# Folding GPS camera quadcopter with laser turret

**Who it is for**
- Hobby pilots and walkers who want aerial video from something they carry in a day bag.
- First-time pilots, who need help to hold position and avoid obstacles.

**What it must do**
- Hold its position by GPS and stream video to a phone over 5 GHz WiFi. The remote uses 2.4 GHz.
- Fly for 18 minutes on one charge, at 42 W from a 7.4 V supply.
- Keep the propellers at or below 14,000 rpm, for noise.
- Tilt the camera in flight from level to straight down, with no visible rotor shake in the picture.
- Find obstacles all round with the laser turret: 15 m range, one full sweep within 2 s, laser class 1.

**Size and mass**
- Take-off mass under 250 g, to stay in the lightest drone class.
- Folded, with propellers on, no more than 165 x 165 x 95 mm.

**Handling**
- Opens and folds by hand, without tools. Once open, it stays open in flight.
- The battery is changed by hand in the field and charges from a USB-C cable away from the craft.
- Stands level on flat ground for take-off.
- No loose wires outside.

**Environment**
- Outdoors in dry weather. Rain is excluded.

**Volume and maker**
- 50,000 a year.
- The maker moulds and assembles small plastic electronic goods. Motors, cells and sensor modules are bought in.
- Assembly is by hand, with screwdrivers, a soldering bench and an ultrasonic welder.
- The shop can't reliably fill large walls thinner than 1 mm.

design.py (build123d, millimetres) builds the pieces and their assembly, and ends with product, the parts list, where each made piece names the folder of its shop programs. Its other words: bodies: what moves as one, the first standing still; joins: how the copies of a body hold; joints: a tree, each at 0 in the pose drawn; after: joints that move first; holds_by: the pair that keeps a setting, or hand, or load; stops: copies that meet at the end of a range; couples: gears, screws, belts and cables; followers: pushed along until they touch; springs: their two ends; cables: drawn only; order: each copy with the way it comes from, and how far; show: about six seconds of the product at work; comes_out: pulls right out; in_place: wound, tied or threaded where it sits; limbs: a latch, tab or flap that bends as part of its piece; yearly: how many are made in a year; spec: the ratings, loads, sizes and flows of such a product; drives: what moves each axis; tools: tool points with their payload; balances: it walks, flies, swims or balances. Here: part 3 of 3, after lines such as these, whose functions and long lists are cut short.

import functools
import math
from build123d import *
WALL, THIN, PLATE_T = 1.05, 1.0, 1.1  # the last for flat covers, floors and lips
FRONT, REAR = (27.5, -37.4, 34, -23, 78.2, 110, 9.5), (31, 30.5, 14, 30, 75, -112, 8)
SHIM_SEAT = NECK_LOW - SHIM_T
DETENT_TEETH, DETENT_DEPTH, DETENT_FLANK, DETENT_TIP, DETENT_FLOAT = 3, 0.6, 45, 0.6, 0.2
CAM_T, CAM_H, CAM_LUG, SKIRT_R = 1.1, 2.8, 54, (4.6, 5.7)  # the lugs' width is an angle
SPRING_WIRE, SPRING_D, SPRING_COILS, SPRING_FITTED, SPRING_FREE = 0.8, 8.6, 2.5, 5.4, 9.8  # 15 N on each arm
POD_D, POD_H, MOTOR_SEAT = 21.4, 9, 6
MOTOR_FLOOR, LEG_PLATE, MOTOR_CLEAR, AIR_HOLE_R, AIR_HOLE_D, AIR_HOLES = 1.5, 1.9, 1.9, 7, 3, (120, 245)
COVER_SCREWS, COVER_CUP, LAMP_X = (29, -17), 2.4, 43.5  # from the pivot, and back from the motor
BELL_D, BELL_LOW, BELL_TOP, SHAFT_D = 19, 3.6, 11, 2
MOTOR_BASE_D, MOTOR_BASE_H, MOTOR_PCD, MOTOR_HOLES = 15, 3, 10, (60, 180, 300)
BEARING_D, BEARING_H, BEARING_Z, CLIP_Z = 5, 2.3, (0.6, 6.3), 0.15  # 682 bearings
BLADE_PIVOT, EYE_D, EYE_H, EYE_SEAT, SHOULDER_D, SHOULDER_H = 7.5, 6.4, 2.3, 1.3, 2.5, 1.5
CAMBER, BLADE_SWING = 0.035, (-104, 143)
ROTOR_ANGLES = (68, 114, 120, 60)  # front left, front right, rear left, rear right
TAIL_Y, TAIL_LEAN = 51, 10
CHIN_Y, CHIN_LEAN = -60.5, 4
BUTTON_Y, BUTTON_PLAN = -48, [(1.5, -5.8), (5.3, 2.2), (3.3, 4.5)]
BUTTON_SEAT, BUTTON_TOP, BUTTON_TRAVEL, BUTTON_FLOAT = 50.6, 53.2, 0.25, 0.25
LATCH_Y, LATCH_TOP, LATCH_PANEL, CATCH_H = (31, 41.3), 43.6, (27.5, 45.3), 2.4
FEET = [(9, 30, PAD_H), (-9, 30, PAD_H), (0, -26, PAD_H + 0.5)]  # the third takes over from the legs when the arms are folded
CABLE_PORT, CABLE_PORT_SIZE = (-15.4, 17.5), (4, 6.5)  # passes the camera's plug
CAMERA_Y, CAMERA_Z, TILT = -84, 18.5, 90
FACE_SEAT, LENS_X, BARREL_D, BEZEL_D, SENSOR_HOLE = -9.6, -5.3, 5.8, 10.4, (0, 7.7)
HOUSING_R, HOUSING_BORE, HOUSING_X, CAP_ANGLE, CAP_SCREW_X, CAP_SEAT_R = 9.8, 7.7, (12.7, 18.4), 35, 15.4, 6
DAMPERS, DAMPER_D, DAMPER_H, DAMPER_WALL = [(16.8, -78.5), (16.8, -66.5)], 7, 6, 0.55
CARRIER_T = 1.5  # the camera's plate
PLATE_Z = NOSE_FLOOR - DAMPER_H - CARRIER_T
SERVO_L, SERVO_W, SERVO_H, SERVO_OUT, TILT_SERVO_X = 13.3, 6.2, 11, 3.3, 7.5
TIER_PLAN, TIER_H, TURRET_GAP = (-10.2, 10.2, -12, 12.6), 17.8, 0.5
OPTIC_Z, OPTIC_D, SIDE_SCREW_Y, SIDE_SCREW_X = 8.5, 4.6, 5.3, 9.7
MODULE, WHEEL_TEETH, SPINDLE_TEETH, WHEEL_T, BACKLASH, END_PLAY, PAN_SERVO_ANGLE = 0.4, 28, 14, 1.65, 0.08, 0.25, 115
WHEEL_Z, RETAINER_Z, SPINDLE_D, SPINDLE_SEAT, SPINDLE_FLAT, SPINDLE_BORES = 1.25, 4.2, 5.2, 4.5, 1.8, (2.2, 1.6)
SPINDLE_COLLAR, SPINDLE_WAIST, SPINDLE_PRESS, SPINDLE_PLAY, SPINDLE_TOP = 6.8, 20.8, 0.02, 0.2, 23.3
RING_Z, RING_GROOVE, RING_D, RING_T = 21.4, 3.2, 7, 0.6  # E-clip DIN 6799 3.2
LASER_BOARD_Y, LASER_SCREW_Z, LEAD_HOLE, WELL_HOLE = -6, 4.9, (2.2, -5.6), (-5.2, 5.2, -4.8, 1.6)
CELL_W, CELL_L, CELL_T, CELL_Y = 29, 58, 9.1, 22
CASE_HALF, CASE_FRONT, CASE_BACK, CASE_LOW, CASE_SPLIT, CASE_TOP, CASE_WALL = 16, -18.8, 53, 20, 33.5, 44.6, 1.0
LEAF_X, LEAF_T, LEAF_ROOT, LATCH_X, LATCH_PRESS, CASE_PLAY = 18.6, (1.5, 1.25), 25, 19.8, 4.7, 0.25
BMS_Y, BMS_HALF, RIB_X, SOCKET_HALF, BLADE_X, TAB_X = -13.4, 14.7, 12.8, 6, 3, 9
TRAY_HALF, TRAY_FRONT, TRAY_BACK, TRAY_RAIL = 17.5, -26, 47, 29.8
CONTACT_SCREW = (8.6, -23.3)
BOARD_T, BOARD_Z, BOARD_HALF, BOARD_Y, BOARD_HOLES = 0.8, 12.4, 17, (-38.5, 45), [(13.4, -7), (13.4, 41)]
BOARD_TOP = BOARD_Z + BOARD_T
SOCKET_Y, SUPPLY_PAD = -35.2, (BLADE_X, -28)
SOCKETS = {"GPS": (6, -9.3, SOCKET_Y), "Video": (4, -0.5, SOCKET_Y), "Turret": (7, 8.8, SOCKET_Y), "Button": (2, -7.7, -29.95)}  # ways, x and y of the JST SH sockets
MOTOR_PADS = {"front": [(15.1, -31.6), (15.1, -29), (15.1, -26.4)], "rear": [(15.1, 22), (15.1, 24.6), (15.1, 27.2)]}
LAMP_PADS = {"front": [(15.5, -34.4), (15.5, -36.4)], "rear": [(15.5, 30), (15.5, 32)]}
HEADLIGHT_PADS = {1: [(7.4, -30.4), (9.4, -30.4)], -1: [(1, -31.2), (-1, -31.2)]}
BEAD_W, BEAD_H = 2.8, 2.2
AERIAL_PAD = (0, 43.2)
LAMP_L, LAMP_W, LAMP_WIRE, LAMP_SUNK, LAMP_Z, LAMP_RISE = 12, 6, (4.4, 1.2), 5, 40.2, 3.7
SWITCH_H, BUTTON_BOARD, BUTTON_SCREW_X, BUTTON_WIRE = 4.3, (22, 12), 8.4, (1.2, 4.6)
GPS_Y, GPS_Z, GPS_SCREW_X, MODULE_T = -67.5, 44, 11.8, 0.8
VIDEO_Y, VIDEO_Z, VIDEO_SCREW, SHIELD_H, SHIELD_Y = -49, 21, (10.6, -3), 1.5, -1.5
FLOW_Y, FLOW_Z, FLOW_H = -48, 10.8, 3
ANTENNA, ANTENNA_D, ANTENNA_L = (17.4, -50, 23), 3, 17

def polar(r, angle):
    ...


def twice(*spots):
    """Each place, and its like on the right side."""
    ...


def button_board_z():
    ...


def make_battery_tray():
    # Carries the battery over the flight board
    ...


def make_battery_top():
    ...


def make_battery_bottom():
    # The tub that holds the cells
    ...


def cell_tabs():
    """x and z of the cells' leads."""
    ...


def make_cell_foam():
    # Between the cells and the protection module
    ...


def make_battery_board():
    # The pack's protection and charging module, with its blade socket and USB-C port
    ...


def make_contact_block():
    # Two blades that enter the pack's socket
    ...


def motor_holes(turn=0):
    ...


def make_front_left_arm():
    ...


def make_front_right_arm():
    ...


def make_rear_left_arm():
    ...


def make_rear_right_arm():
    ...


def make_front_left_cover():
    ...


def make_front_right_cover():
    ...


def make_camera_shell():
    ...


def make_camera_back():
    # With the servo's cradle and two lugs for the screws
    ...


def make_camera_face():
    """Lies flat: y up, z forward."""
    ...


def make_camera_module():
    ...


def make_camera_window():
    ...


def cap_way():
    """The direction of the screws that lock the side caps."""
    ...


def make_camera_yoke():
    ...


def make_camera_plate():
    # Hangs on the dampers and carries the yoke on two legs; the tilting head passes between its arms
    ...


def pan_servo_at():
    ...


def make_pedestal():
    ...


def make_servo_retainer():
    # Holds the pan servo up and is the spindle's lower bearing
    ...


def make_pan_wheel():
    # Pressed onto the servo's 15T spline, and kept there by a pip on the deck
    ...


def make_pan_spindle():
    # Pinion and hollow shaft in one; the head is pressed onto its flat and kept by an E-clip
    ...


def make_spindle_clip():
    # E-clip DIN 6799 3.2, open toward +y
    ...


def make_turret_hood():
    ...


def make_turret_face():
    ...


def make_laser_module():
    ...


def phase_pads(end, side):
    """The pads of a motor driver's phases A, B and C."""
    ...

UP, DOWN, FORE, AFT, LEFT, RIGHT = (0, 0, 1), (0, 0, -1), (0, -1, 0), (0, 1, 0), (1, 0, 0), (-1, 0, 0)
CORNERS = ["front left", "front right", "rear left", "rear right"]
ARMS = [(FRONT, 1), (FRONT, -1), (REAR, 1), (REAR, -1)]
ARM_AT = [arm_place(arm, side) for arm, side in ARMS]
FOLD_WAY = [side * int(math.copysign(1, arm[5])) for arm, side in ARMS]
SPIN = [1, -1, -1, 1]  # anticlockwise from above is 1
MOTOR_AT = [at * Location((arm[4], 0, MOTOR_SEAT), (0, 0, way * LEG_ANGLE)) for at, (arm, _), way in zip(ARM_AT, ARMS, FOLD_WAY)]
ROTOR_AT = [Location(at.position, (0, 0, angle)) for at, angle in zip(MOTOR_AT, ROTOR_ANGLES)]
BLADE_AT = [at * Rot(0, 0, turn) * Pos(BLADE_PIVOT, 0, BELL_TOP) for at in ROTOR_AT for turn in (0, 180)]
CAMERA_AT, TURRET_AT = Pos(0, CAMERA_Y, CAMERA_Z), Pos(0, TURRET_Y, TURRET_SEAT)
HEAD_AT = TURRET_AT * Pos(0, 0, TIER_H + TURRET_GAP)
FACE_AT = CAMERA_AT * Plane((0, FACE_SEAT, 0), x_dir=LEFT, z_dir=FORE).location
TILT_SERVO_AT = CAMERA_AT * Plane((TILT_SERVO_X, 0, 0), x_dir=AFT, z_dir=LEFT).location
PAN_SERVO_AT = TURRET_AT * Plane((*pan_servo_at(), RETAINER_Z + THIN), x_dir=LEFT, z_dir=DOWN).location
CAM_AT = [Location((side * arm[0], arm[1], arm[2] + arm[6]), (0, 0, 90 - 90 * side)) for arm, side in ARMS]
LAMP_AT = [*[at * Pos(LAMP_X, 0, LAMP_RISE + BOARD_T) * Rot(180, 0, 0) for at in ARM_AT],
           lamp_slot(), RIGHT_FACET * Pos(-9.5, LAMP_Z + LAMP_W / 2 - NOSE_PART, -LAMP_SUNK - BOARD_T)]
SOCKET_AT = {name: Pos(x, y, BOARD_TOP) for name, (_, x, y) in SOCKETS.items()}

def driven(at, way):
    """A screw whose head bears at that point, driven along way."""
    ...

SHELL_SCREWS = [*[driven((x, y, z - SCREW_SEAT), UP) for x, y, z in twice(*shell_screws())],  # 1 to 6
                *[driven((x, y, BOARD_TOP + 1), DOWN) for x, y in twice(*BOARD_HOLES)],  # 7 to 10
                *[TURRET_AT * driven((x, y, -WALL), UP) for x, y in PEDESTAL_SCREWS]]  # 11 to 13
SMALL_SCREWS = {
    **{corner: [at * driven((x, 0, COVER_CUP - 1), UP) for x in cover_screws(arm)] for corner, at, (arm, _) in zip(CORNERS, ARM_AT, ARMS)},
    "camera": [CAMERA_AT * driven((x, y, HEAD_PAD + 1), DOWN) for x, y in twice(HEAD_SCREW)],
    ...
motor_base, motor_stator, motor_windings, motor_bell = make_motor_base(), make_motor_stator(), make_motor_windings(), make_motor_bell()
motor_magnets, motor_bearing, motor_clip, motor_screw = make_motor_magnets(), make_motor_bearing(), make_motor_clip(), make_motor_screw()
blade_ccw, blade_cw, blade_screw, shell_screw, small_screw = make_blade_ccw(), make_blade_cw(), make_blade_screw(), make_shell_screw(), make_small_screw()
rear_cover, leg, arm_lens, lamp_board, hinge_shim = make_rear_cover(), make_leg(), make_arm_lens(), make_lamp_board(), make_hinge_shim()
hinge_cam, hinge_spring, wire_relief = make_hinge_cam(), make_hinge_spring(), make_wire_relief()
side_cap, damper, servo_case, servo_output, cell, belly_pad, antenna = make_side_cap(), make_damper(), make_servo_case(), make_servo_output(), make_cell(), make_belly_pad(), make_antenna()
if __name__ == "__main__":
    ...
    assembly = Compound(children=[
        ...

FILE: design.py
        Location() * make_battery_tray(),  # Battery tray-1
        Location() * make_contact_block(),  # Contact block-1
        Location() * make_battery_bottom(),  # Battery case bottom-1
        Location() * make_battery_top(),  # Battery case top-1
        *[Pos(0, CELL_Y, CASE_LOW + CASE_WALL + k * CELL_T) * cell for k in range(2)],  # Cell
        Location() * make_cell_foam(),  # Cell foam-1
        Location() * make_battery_board(),  # Battery protection module-1
        *[Pos(*at) * belly_pad for at in FEET],  # Belly pad
        ARM_AT[0] * make_front_left_arm(),  # Front left arm-1
        ARM_AT[1] * make_front_right_arm(),  # Front right arm-1
        ARM_AT[2] * make_rear_left_arm(),  # Rear left arm-1
        ARM_AT[3] * make_rear_right_arm(),  # Rear right arm-1
        ARM_AT[0] * make_front_left_cover(),  # Front left cover-1
        ARM_AT[1] * make_front_right_cover(),  # Front right cover-1
        *[at * rear_cover for at in ARM_AT[2:]],  # Rear cover
        *[at * Pos(0, 0, -MOTOR_SEAT) * leg for at in MOTOR_AT[:2]],  # Leg
        *[at * Pos(LAMP_X, 0) * arm_lens for at in ARM_AT],  # Arm lens
        *[at * lamp_board for at in LAMP_AT],  # Lamp board
        *[at * Pos(0, 0, SHIM_SEAT) * hinge_shim for at in ARM_AT],  # Hinge shim
        *[at * hinge_cam for at in CAM_AT],  # Hinge cam
        *[at * Pos(0, 0, DETENT_FLOAT + CAM_T) * hinge_spring for at in CAM_AT],  # Hinge spring
        *[at * motor_base for at in MOTOR_AT],  # Motor base
        *[at * motor_stator for at in MOTOR_AT],  # Motor stator
        *[at * motor_windings for at in MOTOR_AT],  # Motor windings
        *[at * Pos(0, 0, z) * motor_bearing for at in MOTOR_AT for z in BEARING_Z],  # Motor bearing
        *[at * motor_bell for at in ROTOR_AT],  # Motor bell
        *[at * motor_magnets for at in ROTOR_AT],  # Motor magnets
        *[at * Pos(0, 0, CLIP_Z) * motor_clip for at in ROTOR_AT],  # Motor clip
        *[at * driven((x, y, -MOTOR_FLOOR - LEG_PLATE), UP) * motor_screw for at in MOTOR_AT for x, y in motor_holes()],  # Motor screw
        *[at * blade_ccw for at in BLADE_AT[:2] + BLADE_AT[6:]],  # Propeller blade CCW
        *[at * blade_cw for at in BLADE_AT[2:6]],  # Propeller blade CW
        *[at * blade_screw for at in BLADE_AT],  # Blade screw
        CAMERA_AT * make_camera_shell(),  # Camera shell-1
        CAMERA_AT * make_camera_back(),  # Camera back-1
        FACE_AT * make_camera_face(),  # Camera face-1
        FACE_AT * Pos(LENS_X, 0, THIN) * make_camera_window(),  # Camera window-1
        CAMERA_AT * make_camera_module(),  # Camera module-1
        TILT_SERVO_AT * servo_case,  # Tilt servo case-1
        TILT_SERVO_AT * servo_output,  # Tilt servo output-1
        CAMERA_AT * make_camera_yoke(),  # Camera yoke-1
        *[CAMERA_AT * Plane((side * HOUSING_X[1], 0, 0), x_dir=cap_way(), z_dir=(side, 0, 0)).location * side_cap for side in (1, -1)],  # Side cap
        CAMERA_AT * make_camera_plate(),  # Camera plate-1
        *[Pos(x, y, PLATE_Z + CARRIER_T) * damper for x, y in twice(*DAMPERS)],  # Damper
        TURRET_AT * make_pedestal(),  # Pedestal-1
        TURRET_AT * Pos(0, 0, RETAINER_Z) * make_servo_retainer(),  # Servo retainer-1
        PAN_SERVO_AT * servo_case,  # Pan servo case-1
        PAN_SERVO_AT * servo_output,  # Pan servo output-1
        TURRET_AT * Pos(*pan_servo_at(), WHEEL_Z) * make_pan_wheel(),  # Pan wheel-1
        TURRET_AT * make_pan_spindle(),  # Pan spindle-1
        TURRET_AT * Pos(0, 0, RING_Z) * make_spindle_clip(),  # Spindle clip-1
        HEAD_AT * make_turret_hood(),  # Turret hood-1
        HEAD_AT * make_turret_face(),  # Turret face-1
        HEAD_AT * make_laser_module(),  # Laser module-1
        *[at * shell_screw for at in SHELL_SCREWS],  # Shell screw
        *[at * small_screw for places in SMALL_SCREWS.values() for at in places],  # Small screw
    ])


# ================================================================ Product

def point(at, *spot):
    return [round(v, 3) for v in (at * Pos(*spot)).position]


def copies(piece, first, count):
    return [f"{piece}-{first + k}" for k in range(count)]


def small(where):
    """The copies of the small screw at that place."""
    return copies("Small screw", 1 + 2 * list(SMALL_SCREWS).index(where), 2)


def put(what, way, travel=25):
    return {"put": [what] if isinstance(what, str) else what, "from": list(way), "travel": travel}


def first(name):
    return {"put": [name]}


def made(folder, material, finish, **more):
    return {"folder": folder, "material": material, "finish": finish, **more}


def bought(name, material, finish, grams, **more):
    return {"bought": name, "material": material, "finish": finish, "grams": grams, **more}


def tapped(spots, z0, z1):
    return [{"male": False, "d": 1.6, "pitch": 0.35, "from": [x, y, z0], "to": [x, y, z1]} for x, y in spots]


GREY, BLACK, OPAL = "#74777d paint", "#232325 plastic", "#ececec plastic"
MOTOR = "brushless outrunner motor 1504, 2700 KV, 7.4 V, 5 A, sensorless"
SERVO = "micro servo 2 g, 5 V, 180 deg, 0.015 N m, coreless motor, gears 250:1, potentiometer, 15T spline"
SWITCH = "tactile switch 6 x 6 x 4.3, surface mount, 1.6 N"
ARM_NAMES = [f"{corner.capitalize()} arm-1" for corner in CORNERS]
COVERS = ["Front left cover-1", "Front right cover-1", *copies("Rear cover", 1, 2)]
BLADES = copies("Propeller blade CCW", 1, 2) + copies("Propeller blade CW", 1, 4) + copies("Propeller blade CCW", 3, 2)
BLADE_NAMES = [f"{corner} blade {k}" for corner in CORNERS for k in (1, 2)]
BATTERY = ["Battery case bottom-1", "Battery case top-1", "Cell-1", "Cell-2", "Cell foam-1", "Battery protection module-1"]


def motor_fixed(k):
    return [f"Motor base-{k + 1}", f"Motor stator-{k + 1}", f"Motor windings-{k + 1}", *copies("Motor bearing", 2 * k + 1, 2)]


def motor_turning(k):
    return [f"Motor bell-{k + 1}", f"Motor magnets-{k + 1}", f"Motor clip-{k + 1}"]


def arm_steps(k):
    corner, legs = CORNERS[k], [put(f"Leg-{k + 1}", DOWN)] if k < 2 else []
    return [{"group": f"{corner} cover", "steps": [first(COVERS[k]), put(f"Arm lens-{k + 1}", UP), put(f"Lamp board-{k + 1}", UP)]},
            {"group": f"{corner} arm", "steps": [first(ARM_NAMES[k]), put(motor_fixed(k) + motor_turning(k), UP), *legs, put(copies("Motor screw", 3 * k + 1, 3), DOWN, 45),
                                                 put(f"@{corner} cover", DOWN, 45), put(small(corner), DOWN)]}]


def stowed(k):
    """Rotor and blades turned so that both blades lie along the arm, a little away from the body."""
    (arm, side), way = ARMS[k], FOLD_WAY[k]
    turn = ((arm[3] if side > 0 else 180 - arm[3]) - way * 45 - ROTOR_ANGLES[k]) % 360 - 180
    return {f"{CORNERS[k]} rotor": SPIN[k] * turn, BLADE_NAMES[2 * k]: way * 68, BLADE_NAMES[2 * k + 1]: -way * 100}


def fold_joint(k):
    arm, side = ARMS[k]
    before = {**stowed(k + 2), f"{CORNERS[k + 2]} fold": abs(REAR[5])} if k < 2 else {}
    return {"name": f"{CORNERS[k]} fold", "type": "hinge", "on": "frame", "moves": f"{CORNERS[k]} arm", "at": point(ARM_AT[k], 0, 0, arm[6] / 2), "axis": [0, 0, FOLD_WAY[k]],
            "range": [0, abs(arm[5])], "after": {**stowed(k), **before}, "holds_by": [f"Hinge cam-{k + 1}", ARM_NAMES[k]]}


def cable(d, finish, *stations):
    """Stations are a body, a point and, where it matters, a direction; elsewhere the cable heads from the last point to the next."""
    spots = [Vector(*station[1]) for station in stations]
    heading = lambda k: sum(((b - a).normalized() for a, b in zip(spots[max(k - 1, 0):k + 1], spots[max(k - 1, 0) + 1:k + 2])), Vector())
    return {"d": d, "finish": finish, "through": [[station[0], [round(v, 2) for v in spots[k]], [round(v, 3) for v in (Vector(*station[2]) if len(station) > 2 else heading(k)).normalized()]]
                                                  for k, station in enumerate(stations)]}


def arm_wires(k):
    """Three motor wires and two lamp wires: along the arm, round the hub, out of the ring, and in a loop that the fold takes up down to their pads."""
    (arm, side), at, way, body = ARMS[k], ARM_AT[k], FOLD_WAY[k], f"{CORNERS[k]} arm"
    end, length = "front" if k < 2 else "rear", arm[4]
    on = lambda x, y, z, *to: (body, point(at, x, way * y, z), *([tuple(Vector(point(at, to[0], way * to[1], to[2])) - at.position)] if to else []))
    fixed = lambda x, y, z, *to: ("frame", (side * x, y, z), *([(side * to[0], to[1], to[2])] if to else []))

    def round_hub(r, y, z):
        leave = Vector(*polar(r, 115)) + Vector(*polar(6.2, 205))
        return [on(9, y, z, -1, 0, 0), on(*polar(r, 42), z, -0.76, 0.65, 0), on(*polar(r, 80), z, *polar(1, 170), 0), on(*polar(r, 115), z, *polar(1, 205), 0), on(leave.X, leave.Y, z, *polar(1, 205), 0)]

    def loop(lane, x, y):
        """Lanes 0 to 4 lie side by side."""
        if k < 2:
            bow = [fixed(14.6 + 0.5 * lane, -37.2 - 0.6 * lane, 36 - 0.3 * lane), fixed(13.6 + 0.8 * lane, -41.5 - 0.5 * lane, 30), fixed(x, y - 2.5, 22.5)]
        elif lane < 3:
            bow = [fixed(18.6, 19.2 - 0.4 * lane, 16.4 + 0.8 * lane), fixed(12.6, 15.8 - 0.6 * lane, 16.4 + 0.8 * lane, *RIGHT), fixed(9.2 - 0.9 * lane, y - 3.1 - 0.9 * lane, 17.8, *AFT), fixed(x - 2.8, y, 18.2, *LEFT)]
        else:
            bow = [fixed(18.6, 25.6 + 0.7 * lane, 17), fixed(12.4, y - 3.8, 16, *RIGHT), fixed(10.4, y - 1.9, 17, 0, 1, 0.4), fixed(x - 2.8, y, 18, *LEFT)]
        return [*bow, fixed(x, y, BOARD_TOP + BEAD_H, *DOWN), fixed(x, y, BOARD_TOP, *DOWN)]

    # Red, yellow and black leave every motor alike. On phases A, B, C they turn it anticlockwise, on C, B, A clockwise.
    wires = []
    for i, (colour, (x, y)) in enumerate(zip(("red", "yellow", "black"), phase_pads(end, side)[::SPIN[k]])):
        pad = MOTOR_PADS[end].index((side * x, y))
        z, across_arm = 4 + 0.85 * pad, way * 0.85 * (i - 1)
        wires.append(cable(0.8, f"{colour} plastic", on(length - MOTOR_BASE_D / 2, across_arm, 7.2, -1, 0, 0), on(length - 10.5, across_arm + 0.3, 7 + 0.6 * (pad - 1), -1, 0.2, 0),
                           on(length + COVER_SCREWS[1] - 0.5, 2.7, z + 2.2, -1, 0, 0), on(LAMP_X - LAMP_L / 2, 3.1, z + 1.3, -1, 0, -0.1), on(COVER_SCREWS[0], 2.7, z + 0.25, -1, 0, 0), *round_hub(5.05, 2.0, z), *loop(2 - pad if k < 2 else pad, side * x, y)))
    for i, (colour, (x, y)) in enumerate(zip(("red", "black"), LAMP_PADS[end])):
        wires.append(cable(0.5, f"{colour} plastic", (body, lamp_pad(k, i), UP), on(LAMP_X - 7.5, 1.3 - 0.7 * i, 6.6 - 0.7 * i, -1, 0.2, -0.3),
                           on(COVER_SCREWS[0], 2.9 - 0.6 * i, 3.45, -1, 0, 0), *round_hub(5.35 - 0.6 * i, 2.2 - 0.6 * i, 3.35), *loop(3 + i, x, y)))
    return wires


def lamp_pad(board, pole):
    """On the back of a lamp board: pole 0 is its supply, 1 its LED's cathode."""
    return point(LAMP_AT[board], -LAMP_WIRE[0], (1 - 2 * pole) * LAMP_WIRE[1], 0)


def loom(body, d, cores, *way):
    """Cores that run side by side along a way of points; each has a colour, its first stations and its last."""
    spots = [Vector(*cores[0][1][-1][1]), *[Vector(*spot) for spot in way], Vector(*cores[0][2][0][1])]
    rows, side, frames = 1 if len(cores) < 3 else 2, Vector(*cores[-1][1][-1][1]) - spots[0], []
    for before, spot, after in zip(spots, spots[1:], spots[2:]):
        heading = ((spot - before).normalized() + (after - spot).normalized()).normalized()
        side = (side - heading * side.dot(heading)).normalized()
        frames.append((spot, heading, side * (d + 0.05), heading.cross(side) * (d + 0.05)))
    return [cable(d, f"{colour} plastic", *start, *[(body, spot + u * (k // rows - (len(cores) - 1) // rows / 2) + v * (k % rows - (rows - 1) / 2), heading) for spot, heading, u, v in frames], *end)
            for k, (colour, start, end) in enumerate(cores)]


def plug_pin(name, pin):
    """Where a core enters its plug; pin 1 lies to the left."""
    return [("frame", point(SOCKET_AT[name], (SOCKETS[name][0] + 1) / 2 - pin, 0, 6.2), DOWN)]

def headlight_wires(side):
    """Past the dampers' tails, down the chin's side and over the sockets."""
    cores = [(colour, [("frame", lamp_pad(4 if side > 0 else 5, i), (-side, 1, 0))], [("frame", (*pad, BOARD_TOP), DOWN)]) for i, (colour, pad) in enumerate(zip(("red", "black"), HEADLIGHT_PADS[side]))]
    way = [(19.6, -75.4, 42.5), (20.2, -66, 42), (17.6, -56, 37), (14.6, -47, 31), (14, -39, 20.5), (13.6, -33.5, 18), (11, -30.6, 17.5)] if side > 0 else \
        [(-21, -69, 42.5), (-17.6, -56, 37), (-14.6, -47, 31), (-13, -39.5, 20.5), (-7, -38.3, 21), (-3.8, -35, 22), (-1, -32, 18.5)]
    return loom("frame", 0.5, cores, *way)


def camera_lead(d, finish, start, lane, socket_y):
    """From the head through the right journal, the yoke's arm and the chin, and in a loop onto the video module."""
    on = lambda body, x, y, z, *to: (body, point(CAMERA_AT, x, y, z), *([to] if to else []))
    slit, (x, z) = -cap_way(), CABLE_PORT
    return cable(d, finish, *[on("camera", *station) for station in start], on("frame", -11 + 1.1 * lane, *tuple(slit * (0.55 * lane))[1:], -1, 0, 0),
                 on("frame", -15.4 + 0.6 * lane, *tuple(slit * 4.6)[1:], *slit), on("frame", x + 0.6 * lane, 11, -2.6, 0, 1, 0), ("frame", (x + 0.6 * lane, CHIN_Y, z + 0.5 * lane), AFT),
                 ("frame", (-13.6, -54, z + 0.6 * lane), AFT), ("frame", (-14.6, socket_y - 2, 22), UP), ("frame", (-14.6, socket_y - 2, 26), UP),
                 ("frame", (-12.25, socket_y - 1, 28.5), (1, 0.4, 0)), ("frame", (-9.9, socket_y, 26), DOWN), ("frame", (-9.9, socket_y, VIDEO_Z + 3), DOWN))


def turret_loom():
    """The servo's three cores, and the laser's four, which are threaded up the spindle and soldered to the laser; each has a contact of its own."""
    on = lambda body, x, y, z, *to: (body, point(TURRET_AT, x, y, z), *([to] if to else []))
    cores = []
    for k, colour in enumerate(("red", "brown", "orange")):
        x, y = polar(0.3, 120 * k)
        cores.append((colour, [on("frame", 5.2 - 0.5 * k, pan_servo_at()[1] - SERVO_W / 2, 13, *FORE), on("frame", 4.1 - 0.5 * k, -2.5, 11.5), on("frame", LEAD_HOLE[0] + x, LEAD_HOLE[1] + y, 5, *DOWN),
                               on("frame", 2.6 - 0.5 * k, -3.9, 0.5, *DOWN), on("frame", 2.4 - 0.5 * k, -6.5, -3, *FORE)]))
    for k, colour in enumerate(("red", "black", "white", "yellow")):
        x, y = polar(0.34, 90 * k - 45)
        cores.append((colour, [("turret", point(HEAD_AT, 1.5 - k, LASER_BOARD_Y + MODULE_T, OPTIC_Z + 1), AFT), on("turret", x, y, SPINDLE_TOP, *DOWN), on("frame", x, y, 1, *DOWN),
                               on("frame", 0.7 - 0.5 * k, -3, -2.4, *FORE), on("frame", 0.7 - 0.5 * k, -6.5, -3, *FORE)]))
    return loom("frame", 0.45, [(*core, plug_pin("Turret", pin)) for pin, core in enumerate(cores, 1)],
                (4, -27.5, 43.5), (10.5, -29, 37), (9, -30.5, 28), (1, -31.5, 25.5), (-5, -32, 32), (-1, -33, 39), (6.5, -34.5, 35), (8.8, -35.2, 25))


# Supply rails
#   VBAT  7.4 V, 20 A peak, from two cells through the pack's protection, the blade contacts and two 18 AWG silicone leads: the four motor drivers, which sleep when the processor is off.
#   +5V   2 A, from the flight board's step-down converter, which the power button starts and the processor keeps on: both servos, laser, GPS and video module.
#   Lamp feed, 80 mA, from +5V through a resettable fuse and a resistor: the six lamp boards, on a low-side switch and two wires each.
#   +3V3  0.6 A, from its linear regulator: processor, gyro, barometer and radio.
# Each motor: an MCT8316A sensorless driver (8 A peak) and three wires through its arm. No brakes or encoders; each servo has its potentiometer.
# Pan servo and laser: the seven-way turret plug. GPS and compass: the six-way plug. Power button: the two-way plug, to the power latch and a processor input.
# These three leads lie in loops, long enough to plug in with the upper shell held 60 mm off.
# Video module: the four-way plug; it serves camera, tilt servo, flow camera and both WiFi antennas.
# The remote's stop acts on the drivers' DRVOFF line; pulling the battery isolates all.
COLOURS = ("red", "black", "white", "yellow", "green", "blue")
CABLES = [
    *[wire for k in range(4) for wire in arm_wires(k)], *headlight_wires(1), *headlight_wires(-1),
    *[cable(2.3, f"{colour} rubber", ("frame", (x, CONTACT_SCREW[1] - 0.5, TRAY_RAIL - 2), DOWN), ("frame", (x, y, BOARD_TOP), DOWN)) for colour, (x, y) in zip(COLOURS, twice(SUPPLY_PAD))],
    *[cable(1.6, "red rubber" if x > 0 else "black rubber", ("battery", (x, CELL_Y - CELL_L / 2, z), FORE), ("battery", (x, BMS_Y, z), FORE)) for x, z in cell_tabs()],
    *loom("frame", 0.6, [(colour, [("frame", (2.5 - k, GPS_Y + 9.8, GPS_Z - 2.4), AFT)], plug_pin("GPS", k + 1)) for k, colour in enumerate(COLOURS)],
          (3, -51.5, 40.3), (9, -45, 39.5), (4.5, -38, 39), (-4.5, -38.5, 38.5), (-9, -47, 37.5), (-3, -55, 36), (6, -53, 34.8), (5.5, -45, 34.3), (-3, -40, 33), (-8.6, -36, 28), (-9.3, -35.2, 23)),
    *[cable(0.6, f"{colour} plastic", ("frame", (1.5 - k, VIDEO_Y + 7.5, VIDEO_Z + 3), UP), ("frame", (1.25 - k, -38.4, 28), AFT), *plug_pin("Video", k + 1)) for k, colour in enumerate(COLOURS[:4])],
    *loom("frame", 0.5, [(colour, [("frame", ((2 * k - 1) * BUTTON_WIRE[0], BUTTON_Y + BUTTON_WIRE[1], button_board_z() - BOARD_T), DOWN)], plug_pin("Button", k + 1)) for k, colour in enumerate(("white", "black"))],
          (-0.5, -38.5, 42), (-6.5, -36, 42.5), (-11.5, -43, 42), (-13, -53, 40), (-12.5, -56.5, 34), (-11.5, -50, 31), (-12, -41, 34), (-12, -33.5, 39), (-10.5, -28.6, 35), (-8, -29.6, 25)),
    camera_lead(0.9, "black plastic", [(LENS_X + 0.7, FACE_SEAT + THIN + 3.8 + MODULE_T, 0.3, 0, 1, 0), (-8.2, -0.45, 0.3, -1, 0, 0)], -1, VIDEO_Y + 3.8),
    camera_lead(0.9, "brown plastic", [(TILT_SERVO_X - SERVO_H, 0.5, -0.35, -1, 0, 0), (-8.2, 0.45, -0.3, -1, 0, 0)], 1, VIDEO_Y + 1),
    cable(0.3, "orange plastic", ("frame", (0, FLOW_Y + 2, FLOW_Z + FLOW_H + MODULE_T), UP), ("frame", (5, FLOW_Y + 2, 17.5), LEFT), ("frame", (14.3, FLOW_Y + 1, 21), UP),
          ("frame", (12.2, FLOW_Y + 1, 27), RIGHT), ("frame", (9.9, FLOW_Y + 1, VIDEO_Z + 3), DOWN)),
    *[cable(0.8, "grey plastic", ("frame", (x, y + ANTENNA_L / 2, z), AFT), ("frame", (x * 0.86, y + 11.5, z + 0.6), (-x, 0, 3)), ("frame", (x * 0.62, VIDEO_Y + 7.2, VIDEO_Z + 2.2), (-x * 0.02, -1, -0.6)))
      for x, y, z in twice(ANTENNA)],
    *turret_loom(),
    # The radio's aerial: a quarter wave at 2.44 GHz, 31 mm, which leaves the board's planes and the cells for the left hip
    cable(0.6, "white plastic", ("frame", (*AERIAL_PAD, BOARD_TOP), UP), ("frame", (3, 46.4, 15), (1, 0.7, -0.3)), ("frame", (15, 48.4, 12), (1, 0, 0)), ("frame", (26.5, 43.5, 11.5), (1, -0.7, 0))),
]

ROTORS = [f"{corner} rotor" for corner in CORNERS]
FOLDS = [f"{corner} fold" for corner in CORNERS]
CAMS = [f"{corner} cam" for corner in CORNERS]
STOWED = {name: value for k in range(4) for name, value in stowed(k).items()}

product = {
    "name": "Folding GPS camera quadcopter",
    "yearly": 50000,
    "pieces": {
        "Lower shell": made("lower_shell", "ABS", GREY),
        "Upper shell": made("upper_shell", "ABS", GREY),
        "Left headlight lens": made("left_headlight_lens", "PC", OPAL),
        "Right headlight lens": made("right_headlight_lens", "PC", OPAL),
        "Left prism panel": made("left_prism_panel", "PC", OPAL),
        "Right prism panel": made("right_prism_panel", "PC", OPAL),
        "Power button": made("power_button", "ABS", "#3c3d40 plastic"),
        "Battery tray": made("battery_tray", "ABS", BLACK),
        "Battery case bottom": made("battery_bottom", "ABS", GREY),
        "Battery case top": made("battery_top", "ABS", GREY),
        "Front left arm": made("front_left_arm", "ABS", GREY),
        "Front right arm": made("front_right_arm", "ABS", GREY),
        "Rear left arm": made("rear_left_arm", "ABS", GREY),
        "Rear right arm": made("rear_right_arm", "ABS", GREY),
        "Front left cover": made("front_left_cover", "ABS", GREY),
        "Front right cover": made("front_right_cover", "ABS", GREY),
        "Rear cover": made("rear_cover", "ABS", GREY),
        "Leg": made("leg", "ABS", GREY),
        "Arm lens": made("arm_lens", "PC", "clear"),
        "Hinge shim": made("hinge_shim", "acetal (POM)", BLACK),
        "Hinge cam": made("hinge_cam", "acetal (POM)", BLACK),
        "Hinge spring": made("hinge_spring", "spring steel", "steel"),
        "Propeller blade CCW": made("blade_ccw", "PA6-GF30", BLACK),
        "Propeller blade CW": made("blade_cw", "PA6-GF30", BLACK),
        "Camera shell": made("camera_shell", "ABS", BLACK),
        "Camera back": made("camera_back", "ABS", BLACK),
        "Camera face": made("camera_face", "PC", "black plastic"),
        "Camera yoke": made("camera_yoke", "ABS", BLACK),
        "Side cap": made("side_cap", "ABS", BLACK),
        "Camera plate": made("camera_plate", "ABS", BLACK),
        "Damper": made("damper", "silicone", "black rubber"),
        "Pedestal": made("pedestal", "ABS", "#2e2e30 plastic"),
        "Servo retainer": made("servo_retainer", "ABS", BLACK),
        "Pan wheel": made("pan_wheel", "PA6", "white plastic"),
        "Pan spindle": made("pan_spindle", "acetal (POM)", BLACK),
        "Turret hood": made("turret_hood", "ABS", "#2e2e30 plastic"),
        "Turret face": made("turret_face", "ABS", "#2e2e30 plastic"),
        "Flight board": made("flight_board", "FR4", "green"),
        "Button board": made("button_board", "FR4", "green"),
        "Lamp board": made("lamp_board", "FR4", "white"),
        "Motor base": bought(MOTOR, "aluminium", "black anodised", 1.5, threads=tapped(motor_holes(), 0, MOTOR_BASE_H)),
        "Motor stator": bought(MOTOR, "silicon steel", "blackened steel", 1.9),
        "Motor windings": bought(MOTOR, "copper", "#4a2412 paint", 1.3),
        "Motor bearing": bought(MOTOR, "bearing steel", "steel", 0.18),
        "Motor bell": bought(MOTOR, "aluminium and steel", "aluminium", 2.7, threads=tapped(twice((BLADE_PIVOT, 0)), BELL_TOP, BELL_TOP - 1.65)),
        "Motor magnets": bought(MOTOR, "NdFeB", "blackened steel", 1.2),
        "Motor clip": bought(MOTOR, "spring steel", "blackened steel", 0.03),
        "Blade screw": bought("propeller shoulder screw M1.6, shoulder 2.5 x 1.5, cross recess, thread lock", "steel", "blackened steel", 0.14,
                              threads=[{"male": True, "d": 1.6, "pitch": 0.35, "from": [0, 0, 0], "to": [0, 0, -1.6]}]),
        "Motor screw": {"bought": "ISO7045 M1.6x6"},
        "Spindle clip": {"bought": "DIN6799 3.2"},
        "Shell screw": {"bought": "TAPPING 1.7x6"},
        "Small screw": {"bought": "TAPPING 1.4x4", "finish": "blackened steel"},
        "Tilt servo case": bought(SERVO, "ABS", "black plastic", 1.9),
        "Tilt servo output": bought(SERVO, "acetal", "white plastic", 0.1),
        "Pan servo case": bought(SERVO, "ABS", "black plastic", 1.9),
        "Pan servo output": bought(SERVO, "acetal", "white plastic", 0.1),
        "Camera module": bought("HD camera module 8.5 x 8.5, 3.3 V 0.3 W, with lens", "plastic and glass", "#1a1c28 plastic", 0.8),
        "Camera window": bought("cover glass 7.2 x 0.4", "glass", "clear", 0.04),
        "Laser module": bought("laser rangefinder module, class 1, 20 m, 5 V 0.3 W, UART", "plastic and FR4", "black plastic", 1.5),
        "GPS module": bought("GPS and compass module, patch antenna 18 x 18 x 2, 5 V 0.2 W", "ceramic and FR4", "#c9b79a plastic", 4.4),
        "Video module": bought("5 GHz WiFi video module with card slot and servo output, 5 V 1.5 W", "FR4", "#1d4f8f plastic", 2.5),
        "Heat sink": bought("heat sink 14 x 14 x 8 with thermal adhesive tape", "aluminium", "black anodised", 1.6),
        "Flow camera": bought("optical flow camera module, 3.3 V 0.1 W", "plastic and glass", "black plastic", 0.5),
        "Antenna": bought("5 GHz sleeve antenna 3 x 17 with coax lead", "brass", "black plastic", 0.3),
        "Cell": bought("lithium polymer pouch cell 9.1 x 29 x 58, 3.7 V, 1.9 Ah, 15 C", "lithium polymer", "aluminium", 31),
        "Battery protection module": bought("2S protection and USB-C charging module, 25 A, with thermistor and blade socket", "FR4", "#1f6b3a plastic", 2.5),
        "Cell foam": bought("self-adhesive EVA foam pad, 6.4 thick, die-cut", "foam", "black rubber", 0.2),
        "Wire relief": bought("bead of neutral-cure silicone adhesive", "silicone", "white rubber", 0.07),
        "Contact block": bought("battery blade connector, 2 poles, 6 mm pitch, 25 A", "nylon and plated brass", "black plastic", 0.9),
        "Power switch": bought(SWITCH, "pa6", "black plastic", 0.25),
        "Switch plunger": bought(SWITCH, "pom", "grey plastic", 0.025),
        **{f"{name} socket": bought(f"JST SH socket BM{ways:02d}B-SRSS-TB, {ways} ways, 1 A", "nylon", "#e8dfc8 plastic", 0.1) for name, (ways, _, _) in SOCKETS.items()},
        **{f"{name} plug": bought(f"JST SH plug SHR-{ways:02d}V, {ways} ways, keyed", "nylon", "white plastic", 0.05) for name, (ways, _, _) in SOCKETS.items()},
        "Belly pad": bought("self-adhesive rubber foot 8 x 2.2, 1 kg", "rubber", "black rubber", 0.12),
    },
    "bodies": {
        "frame": ["Lower shell-1"],
        **{f"{corner} arm": [ARM_NAMES[k], COVERS[k], f"Arm lens-{k + 1}", f"Lamp board-{k + 1}", *([f"Leg-{k + 1}"] if k < 2 else []), *motor_fixed(k), *copies("Motor screw", 3 * k + 1, 3), *small(corner)]
           for k, corner in enumerate(CORNERS)},
        **{name: [*motor_turning(k), *copies("Blade screw", 2 * k + 1, 2)] for k, name in enumerate(ROTORS)},
        **{name: [blade] for name, blade in zip(BLADE_NAMES, BLADES)},
        **{name: [f"Hinge cam-{k + 1}"] for k, name in enumerate(CAMS)},
        "camera": ["Camera shell-1", "Camera back-1", "Camera face-1", "Camera window-1", "Camera module-1", "Tilt servo case-1", *small("camera")],
        "turret": ["Pan spindle-1", "Spindle clip-1", "Turret hood-1", "Turret face-1", "Laser module-1", *small("laser"), *small("turret")],
        "pan wheel": ["Pan wheel-1", "Pan servo output-1"],
        "button": ["Power button-1", "Switch plunger-1"],
        "battery": BATTERY,
    },
    "joins": [
        *[[f"{side} headlight lens-1", "Upper shell-1", "glue"] for side in ("Left", "Right")],
        *[[f"{side} prism panel-1", "Lower shell-1", "glue"] for side in ("Left", "Right")],
        *[[part, "Lower shell-1", "glue"] for part in ("Lamp board-5", "Lamp board-6", "Flow camera-1", "Antenna-1", "Antenna-2", *copies("Belly pad", 1, 3))],
        *[[bead, "Flight board-1", "glue"] for bead in copies("Wire relief", 1, 4)],
        *[join for k in range(4) for join in ([f"Arm lens-{k + 1}", COVERS[k], "glue"], [f"Lamp board-{k + 1}", f"Arm lens-{k + 1}", "glue"])],
        # The plugs hold by their friction lock and pull out by hand
        *[join for name in SOCKETS for join in ([f"{name} socket-1", "Flight board-1", "solder"], [f"{name} plug-1", f"{name} socket-1", "press"])],
        ["Power switch-1", "Button board-1", "solder"], ["Heat sink-1", "Video module-1", "glue"],
        ["Camera face-1", "Camera shell-1", "glue"], ["Camera window-1", "Camera face-1", "glue"], ["Camera module-1", "Camera shell-1", "glue"], ["Tilt servo case-1", "Camera back-1", "glue"],
        ["Pan wheel-1", "Pan servo output-1", "press"], ["Pan spindle-1", "Turret hood-1", "press"],
        ["Battery case top-1", "Battery case bottom-1", "weld"], ["Cell-1", "Battery case bottom-1", "glue"], ["Cell-2", "Cell-1", "glue"],
        ["Cell foam-1", "Cell-1", "glue"], ["Battery protection module-1", "Cell foam-1", "glue"],
    ],
    "joints": [
        *[fold_joint(k) for k in range(4)],
        *[{"name": name, "type": "slide", "on": "frame", "moves": name, "at": point(at, 0, 0, CAM_T), "axis": UP, "range": [0, DETENT_DEPTH]} for name, at in zip(CAMS, CAM_AT)],
        *[{"name": name, "type": "hinge", "on": f"{CORNERS[k]} arm", "moves": name, "at": point(MOTOR_AT[k], 0, 0, BEARING_Z[1] - 1.7), "axis": [0, 0, SPIN[k]]} for k, name in enumerate(ROTORS)],
        *[{"name": name, "type": "hinge", "on": ROTORS[k // 2], "moves": name, "at": point(BLADE_AT[k], 0, 0, EYE_SEAT / 2), "axis": UP,
           "range": sorted(SPIN[k // 2] * end for end in BLADE_SWING), "holds_by": "load"} for k, name in enumerate(BLADE_NAMES)],
        {"name": "camera tilt", "type": "hinge", "on": "frame", "moves": "camera", "at": point(CAMERA_AT, 0, 0, 0), "axis": LEFT, "range": [0, TILT]},
        {"name": "turret pan", "type": "hinge", "on": "frame", "moves": "turret", "at": point(TURRET_AT, 0, 0, TIER_H - 1), "axis": UP, "range": [-180, 180]},
        {"name": "pan wheel", "type": "hinge", "on": "frame", "moves": "pan wheel", "at": point(PAN_SERVO_AT, 0, 0, 0), "axis": UP},
        {"name": "power button", "type": "slide", "on": "frame", "moves": "button", "at": [0, BUTTON_Y, BUTTON_SEAT], "axis": DOWN, "range": [0, BUTTON_TRAVEL], "holds_by": ["Power switch-1", "Switch plunger-1"]},
        {"name": "battery", "type": "slide", "on": "frame", "moves": "battery", "at": [0, CELL_Y, CASE_LOW + 5], "axis": AFT, "range": [0, TAIL_Y - CASE_FRONT], "comes_out": True,
         "after": {"left latch": LATCH_PRESS, "right latch": LATCH_PRESS}, "holds_by": ["left latch", "Upper shell-1"]},
    ],
    "limbs": [{"name": f"{name} latch", "of": "Battery case top-1", "box": [[min(xs), LEAF_ROOT + 0.2, CASE_SPLIT - 0.5], [max(xs), LATCH_Y[1], LATCH_TOP]],
               "at": [side * (LEAF_X - 0.6), LEAF_ROOT, CASE_SPLIT + 5], "axis": [0, 0, side], "range": [0, LATCH_PRESS]}
              for name, side, xs in (("left", 1, (CASE_HALF + 0.6, 21)), ("right", -1, (-CASE_HALF - 0.6, -21)))],
    "stops": [*[{"joint": FOLDS[k], "at": end, "between": [ARM_NAMES[k], "Upper shell-1" if k < 2 and end else "Lower shell-1"]} for k, (arm, _) in enumerate(ARMS) for end in (0, abs(arm[5]))],
              {"joint": "power button", "at": BUTTON_TRAVEL, "between": ["Switch plunger-1", "Power switch-1"]},
              {"joint": "battery", "at": 0, "between": ["Battery case bottom-1", "Battery tray-1"]}],
    "followers": [{"joint": name, "between": [f"Hinge cam-{k + 1}", ARM_NAMES[k]], "toward": -1} for k, name in enumerate(CAMS)],
    "springs": [{"copy": f"Hinge spring-{k + 1}", "from": ["frame", point(at, 0, 0, DETENT_FLOAT + CAM_T + SPRING_FITTED)], "to": [CAMS[k], point(at, 0, 0, DETENT_FLOAT + CAM_T)]} for k, at in enumerate(CAM_AT)],
    "couples": [{"follows": "pan wheel", "drive": "turret pan", "ratio": -SPINDLE_TEETH / WHEEL_TEETH, "between": ["Pan wheel-1", "Pan spindle-1"]}],
    "drives": [*[{"joint": name, "by": [f"Motor stator-{k + 1}", f"Motor bell-{k + 1}"], "rated": 0.009, "peak": 0.015, "speed": 84000} for k, name in enumerate(ROTORS)],
               {"joint": "camera tilt", "by": ["Tilt servo output-1", "Tilt servo case-1"], "rated": 0.005, "peak": 0.015, "speed": 60},
               {"joint": "turret pan", "by": ["Pan servo case-1", "Pan servo output-1"], "rated": 0.0023, "peak": 0.007, "speed": 300}],
    "tools": [{"on": "Camera window-1", "at": point(FACE_AT, LENS_X, 0, THIN + 0.2), "payload_kg": 0}, {"on": "Laser module-1", "at": point(HEAD_AT, 0, -11.5, OPTIC_Z), "payload_kg": 0}],
    "balances": True,
    "cables": CABLES,
    "order": [
        *[step for k in range(4) for step in arm_steps(k)],
        {"group": "camera back", "steps": [first("Camera back-1"), put(["Tilt servo case-1", "Tilt servo output-1"], FORE)]},
        {"group": "camera head", "steps": [first("Camera shell-1"), put("Camera face-1", FORE), put("Camera window-1", FORE), put("Camera module-1", AFT), put("@camera back", AFT), put(small("camera"), UP)]},
        {"group": "camera", "steps": [first("Camera yoke-1"), put("Camera plate-1", UP), put(small("yoke"), DOWN), put("@camera head", FORE, 30), put("Side cap-1", LEFT), put("Side cap-2", RIGHT),
                                      put(small("caps"), cap_way(), 12), put(copies("Damper", 1, 4), UP, 15)]},
        {"group": "turret face", "steps": [first("Turret face-1"), put("Laser module-1", AFT), put(small("laser"), AFT)]},
        {"group": "pan servo", "steps": [first("Servo retainer-1"), put(["Pan servo case-1", "Pan servo output-1"], UP)]},
        {"group": "turret", "steps": [first("Pedestal-1"), put("@pan servo", DOWN), put(small("retainer"), DOWN), put("Pan spindle-1", DOWN), put("Pan wheel-1", DOWN), put("Turret hood-1", UP),
                                      put("Spindle clip-1", FORE), put("@turret face", FORE), put(small("turret")[0], LEFT), put(small("turret")[1], RIGHT)]},
        {"group": "button board", "steps": [first("Button board-1"), put(["Power switch-1", "Switch plunger-1"], UP)]},
        {"group": "upper shell", "steps": [first("Upper shell-1"), put(["Left headlight lens-1", "Right headlight lens-1"], UP), put("Power button-1", DOWN, 40), put("@button board", DOWN, 40), put(small("button"), DOWN),
                                           put("GPS module-1", DOWN, 30), put(small("gps"), DOWN), put("@turret", UP), put(copies("Shell screw", 11, 3), DOWN, 35)]},
        {"group": "flight board", "steps": [first("Flight board-1"), put([f"{name} socket-1" for name in SOCKETS], UP)]},
        {"group": "cells", "steps": [first("Cell-1"), put("Cell-2", UP), put("Cell foam-1", FORE), put("Battery protection module-1", FORE)]},
        {"group": "battery", "steps": [first("Battery case bottom-1"), put("@cells", UP), put("Battery case top-1", UP)]},
        {"group": "video module", "steps": [first("Video module-1"), put("Heat sink-1", UP)]},
        first("Lower shell-1"), put("@camera", DOWN, 40), put("Flow camera-1", UP, 40), put("@video module", UP), put(small("video"), UP), put(copies("Antenna", 1, 2), UP),
        put(["Left prism panel-1", "Right prism panel-1"], UP),
        # The wires of arms, headlights and contact block are soldered to the flight board on the bench, and follow it into the shell
        put("@flight board", UP, 40), put(copies("Lamp board", 5, 2), UP), put(copies("Hinge shim", 1, 4), UP), *[put(f"@{corner} arm", UP, 45) for corner in CORNERS],
        {"put": copies("Wire relief", 1, 4), "in_place": "poured"},
        put("Battery tray-1", UP, 45), put(copies("Shell screw", 7, 4), UP, 40), put("Contact block-1", UP), put(small("contacts"), UP),
        put(copies("Hinge cam", 1, 4), UP), put(copies("Hinge spring", 1, 4), UP), put([f"{name} plug-1" for name in SOCKETS], UP, 35),
        put("@upper shell", UP, 40), put(copies("Shell screw", 1, 6), DOWN, 45), put(copies("Belly pad", 1, 3), DOWN),
        put(BLADES, UP), put(copies("Blade screw", 1, 8), UP), put("@battery", AFT, 80),
    ],
    "show": [
        {"move": {name: 720 for name in ROTORS}, "seconds": 0.8, "steady": True},
        {"move": {**{name: 2160 for name in ROTORS}, "camera tilt": TILT, "turret pan": 180}, "light": True, "seconds": 1.3, "steady": True},
        {"move": {**{name: 3600 for name in ROTORS}, "camera tilt": 0, "turret pan": 0}, "seconds": 1.3, "steady": True},
        {"move": {name: value + 3600 * (name in ROTORS) for name, value in STOWED.items()}, "seconds": 0.6},
        {"move": {name: abs(REAR[5]) for name in FOLDS[2:]}, "seconds": 1},
        {"move": {name: FRONT[5] for name in FOLDS[:2]}, "seconds": 1},
    ],
    "spec": {"grams": 247, "volts": 7.4, "watts": 42, "run_hours": 0.3, "rpm": 14000, "use": "outdoor"},
}
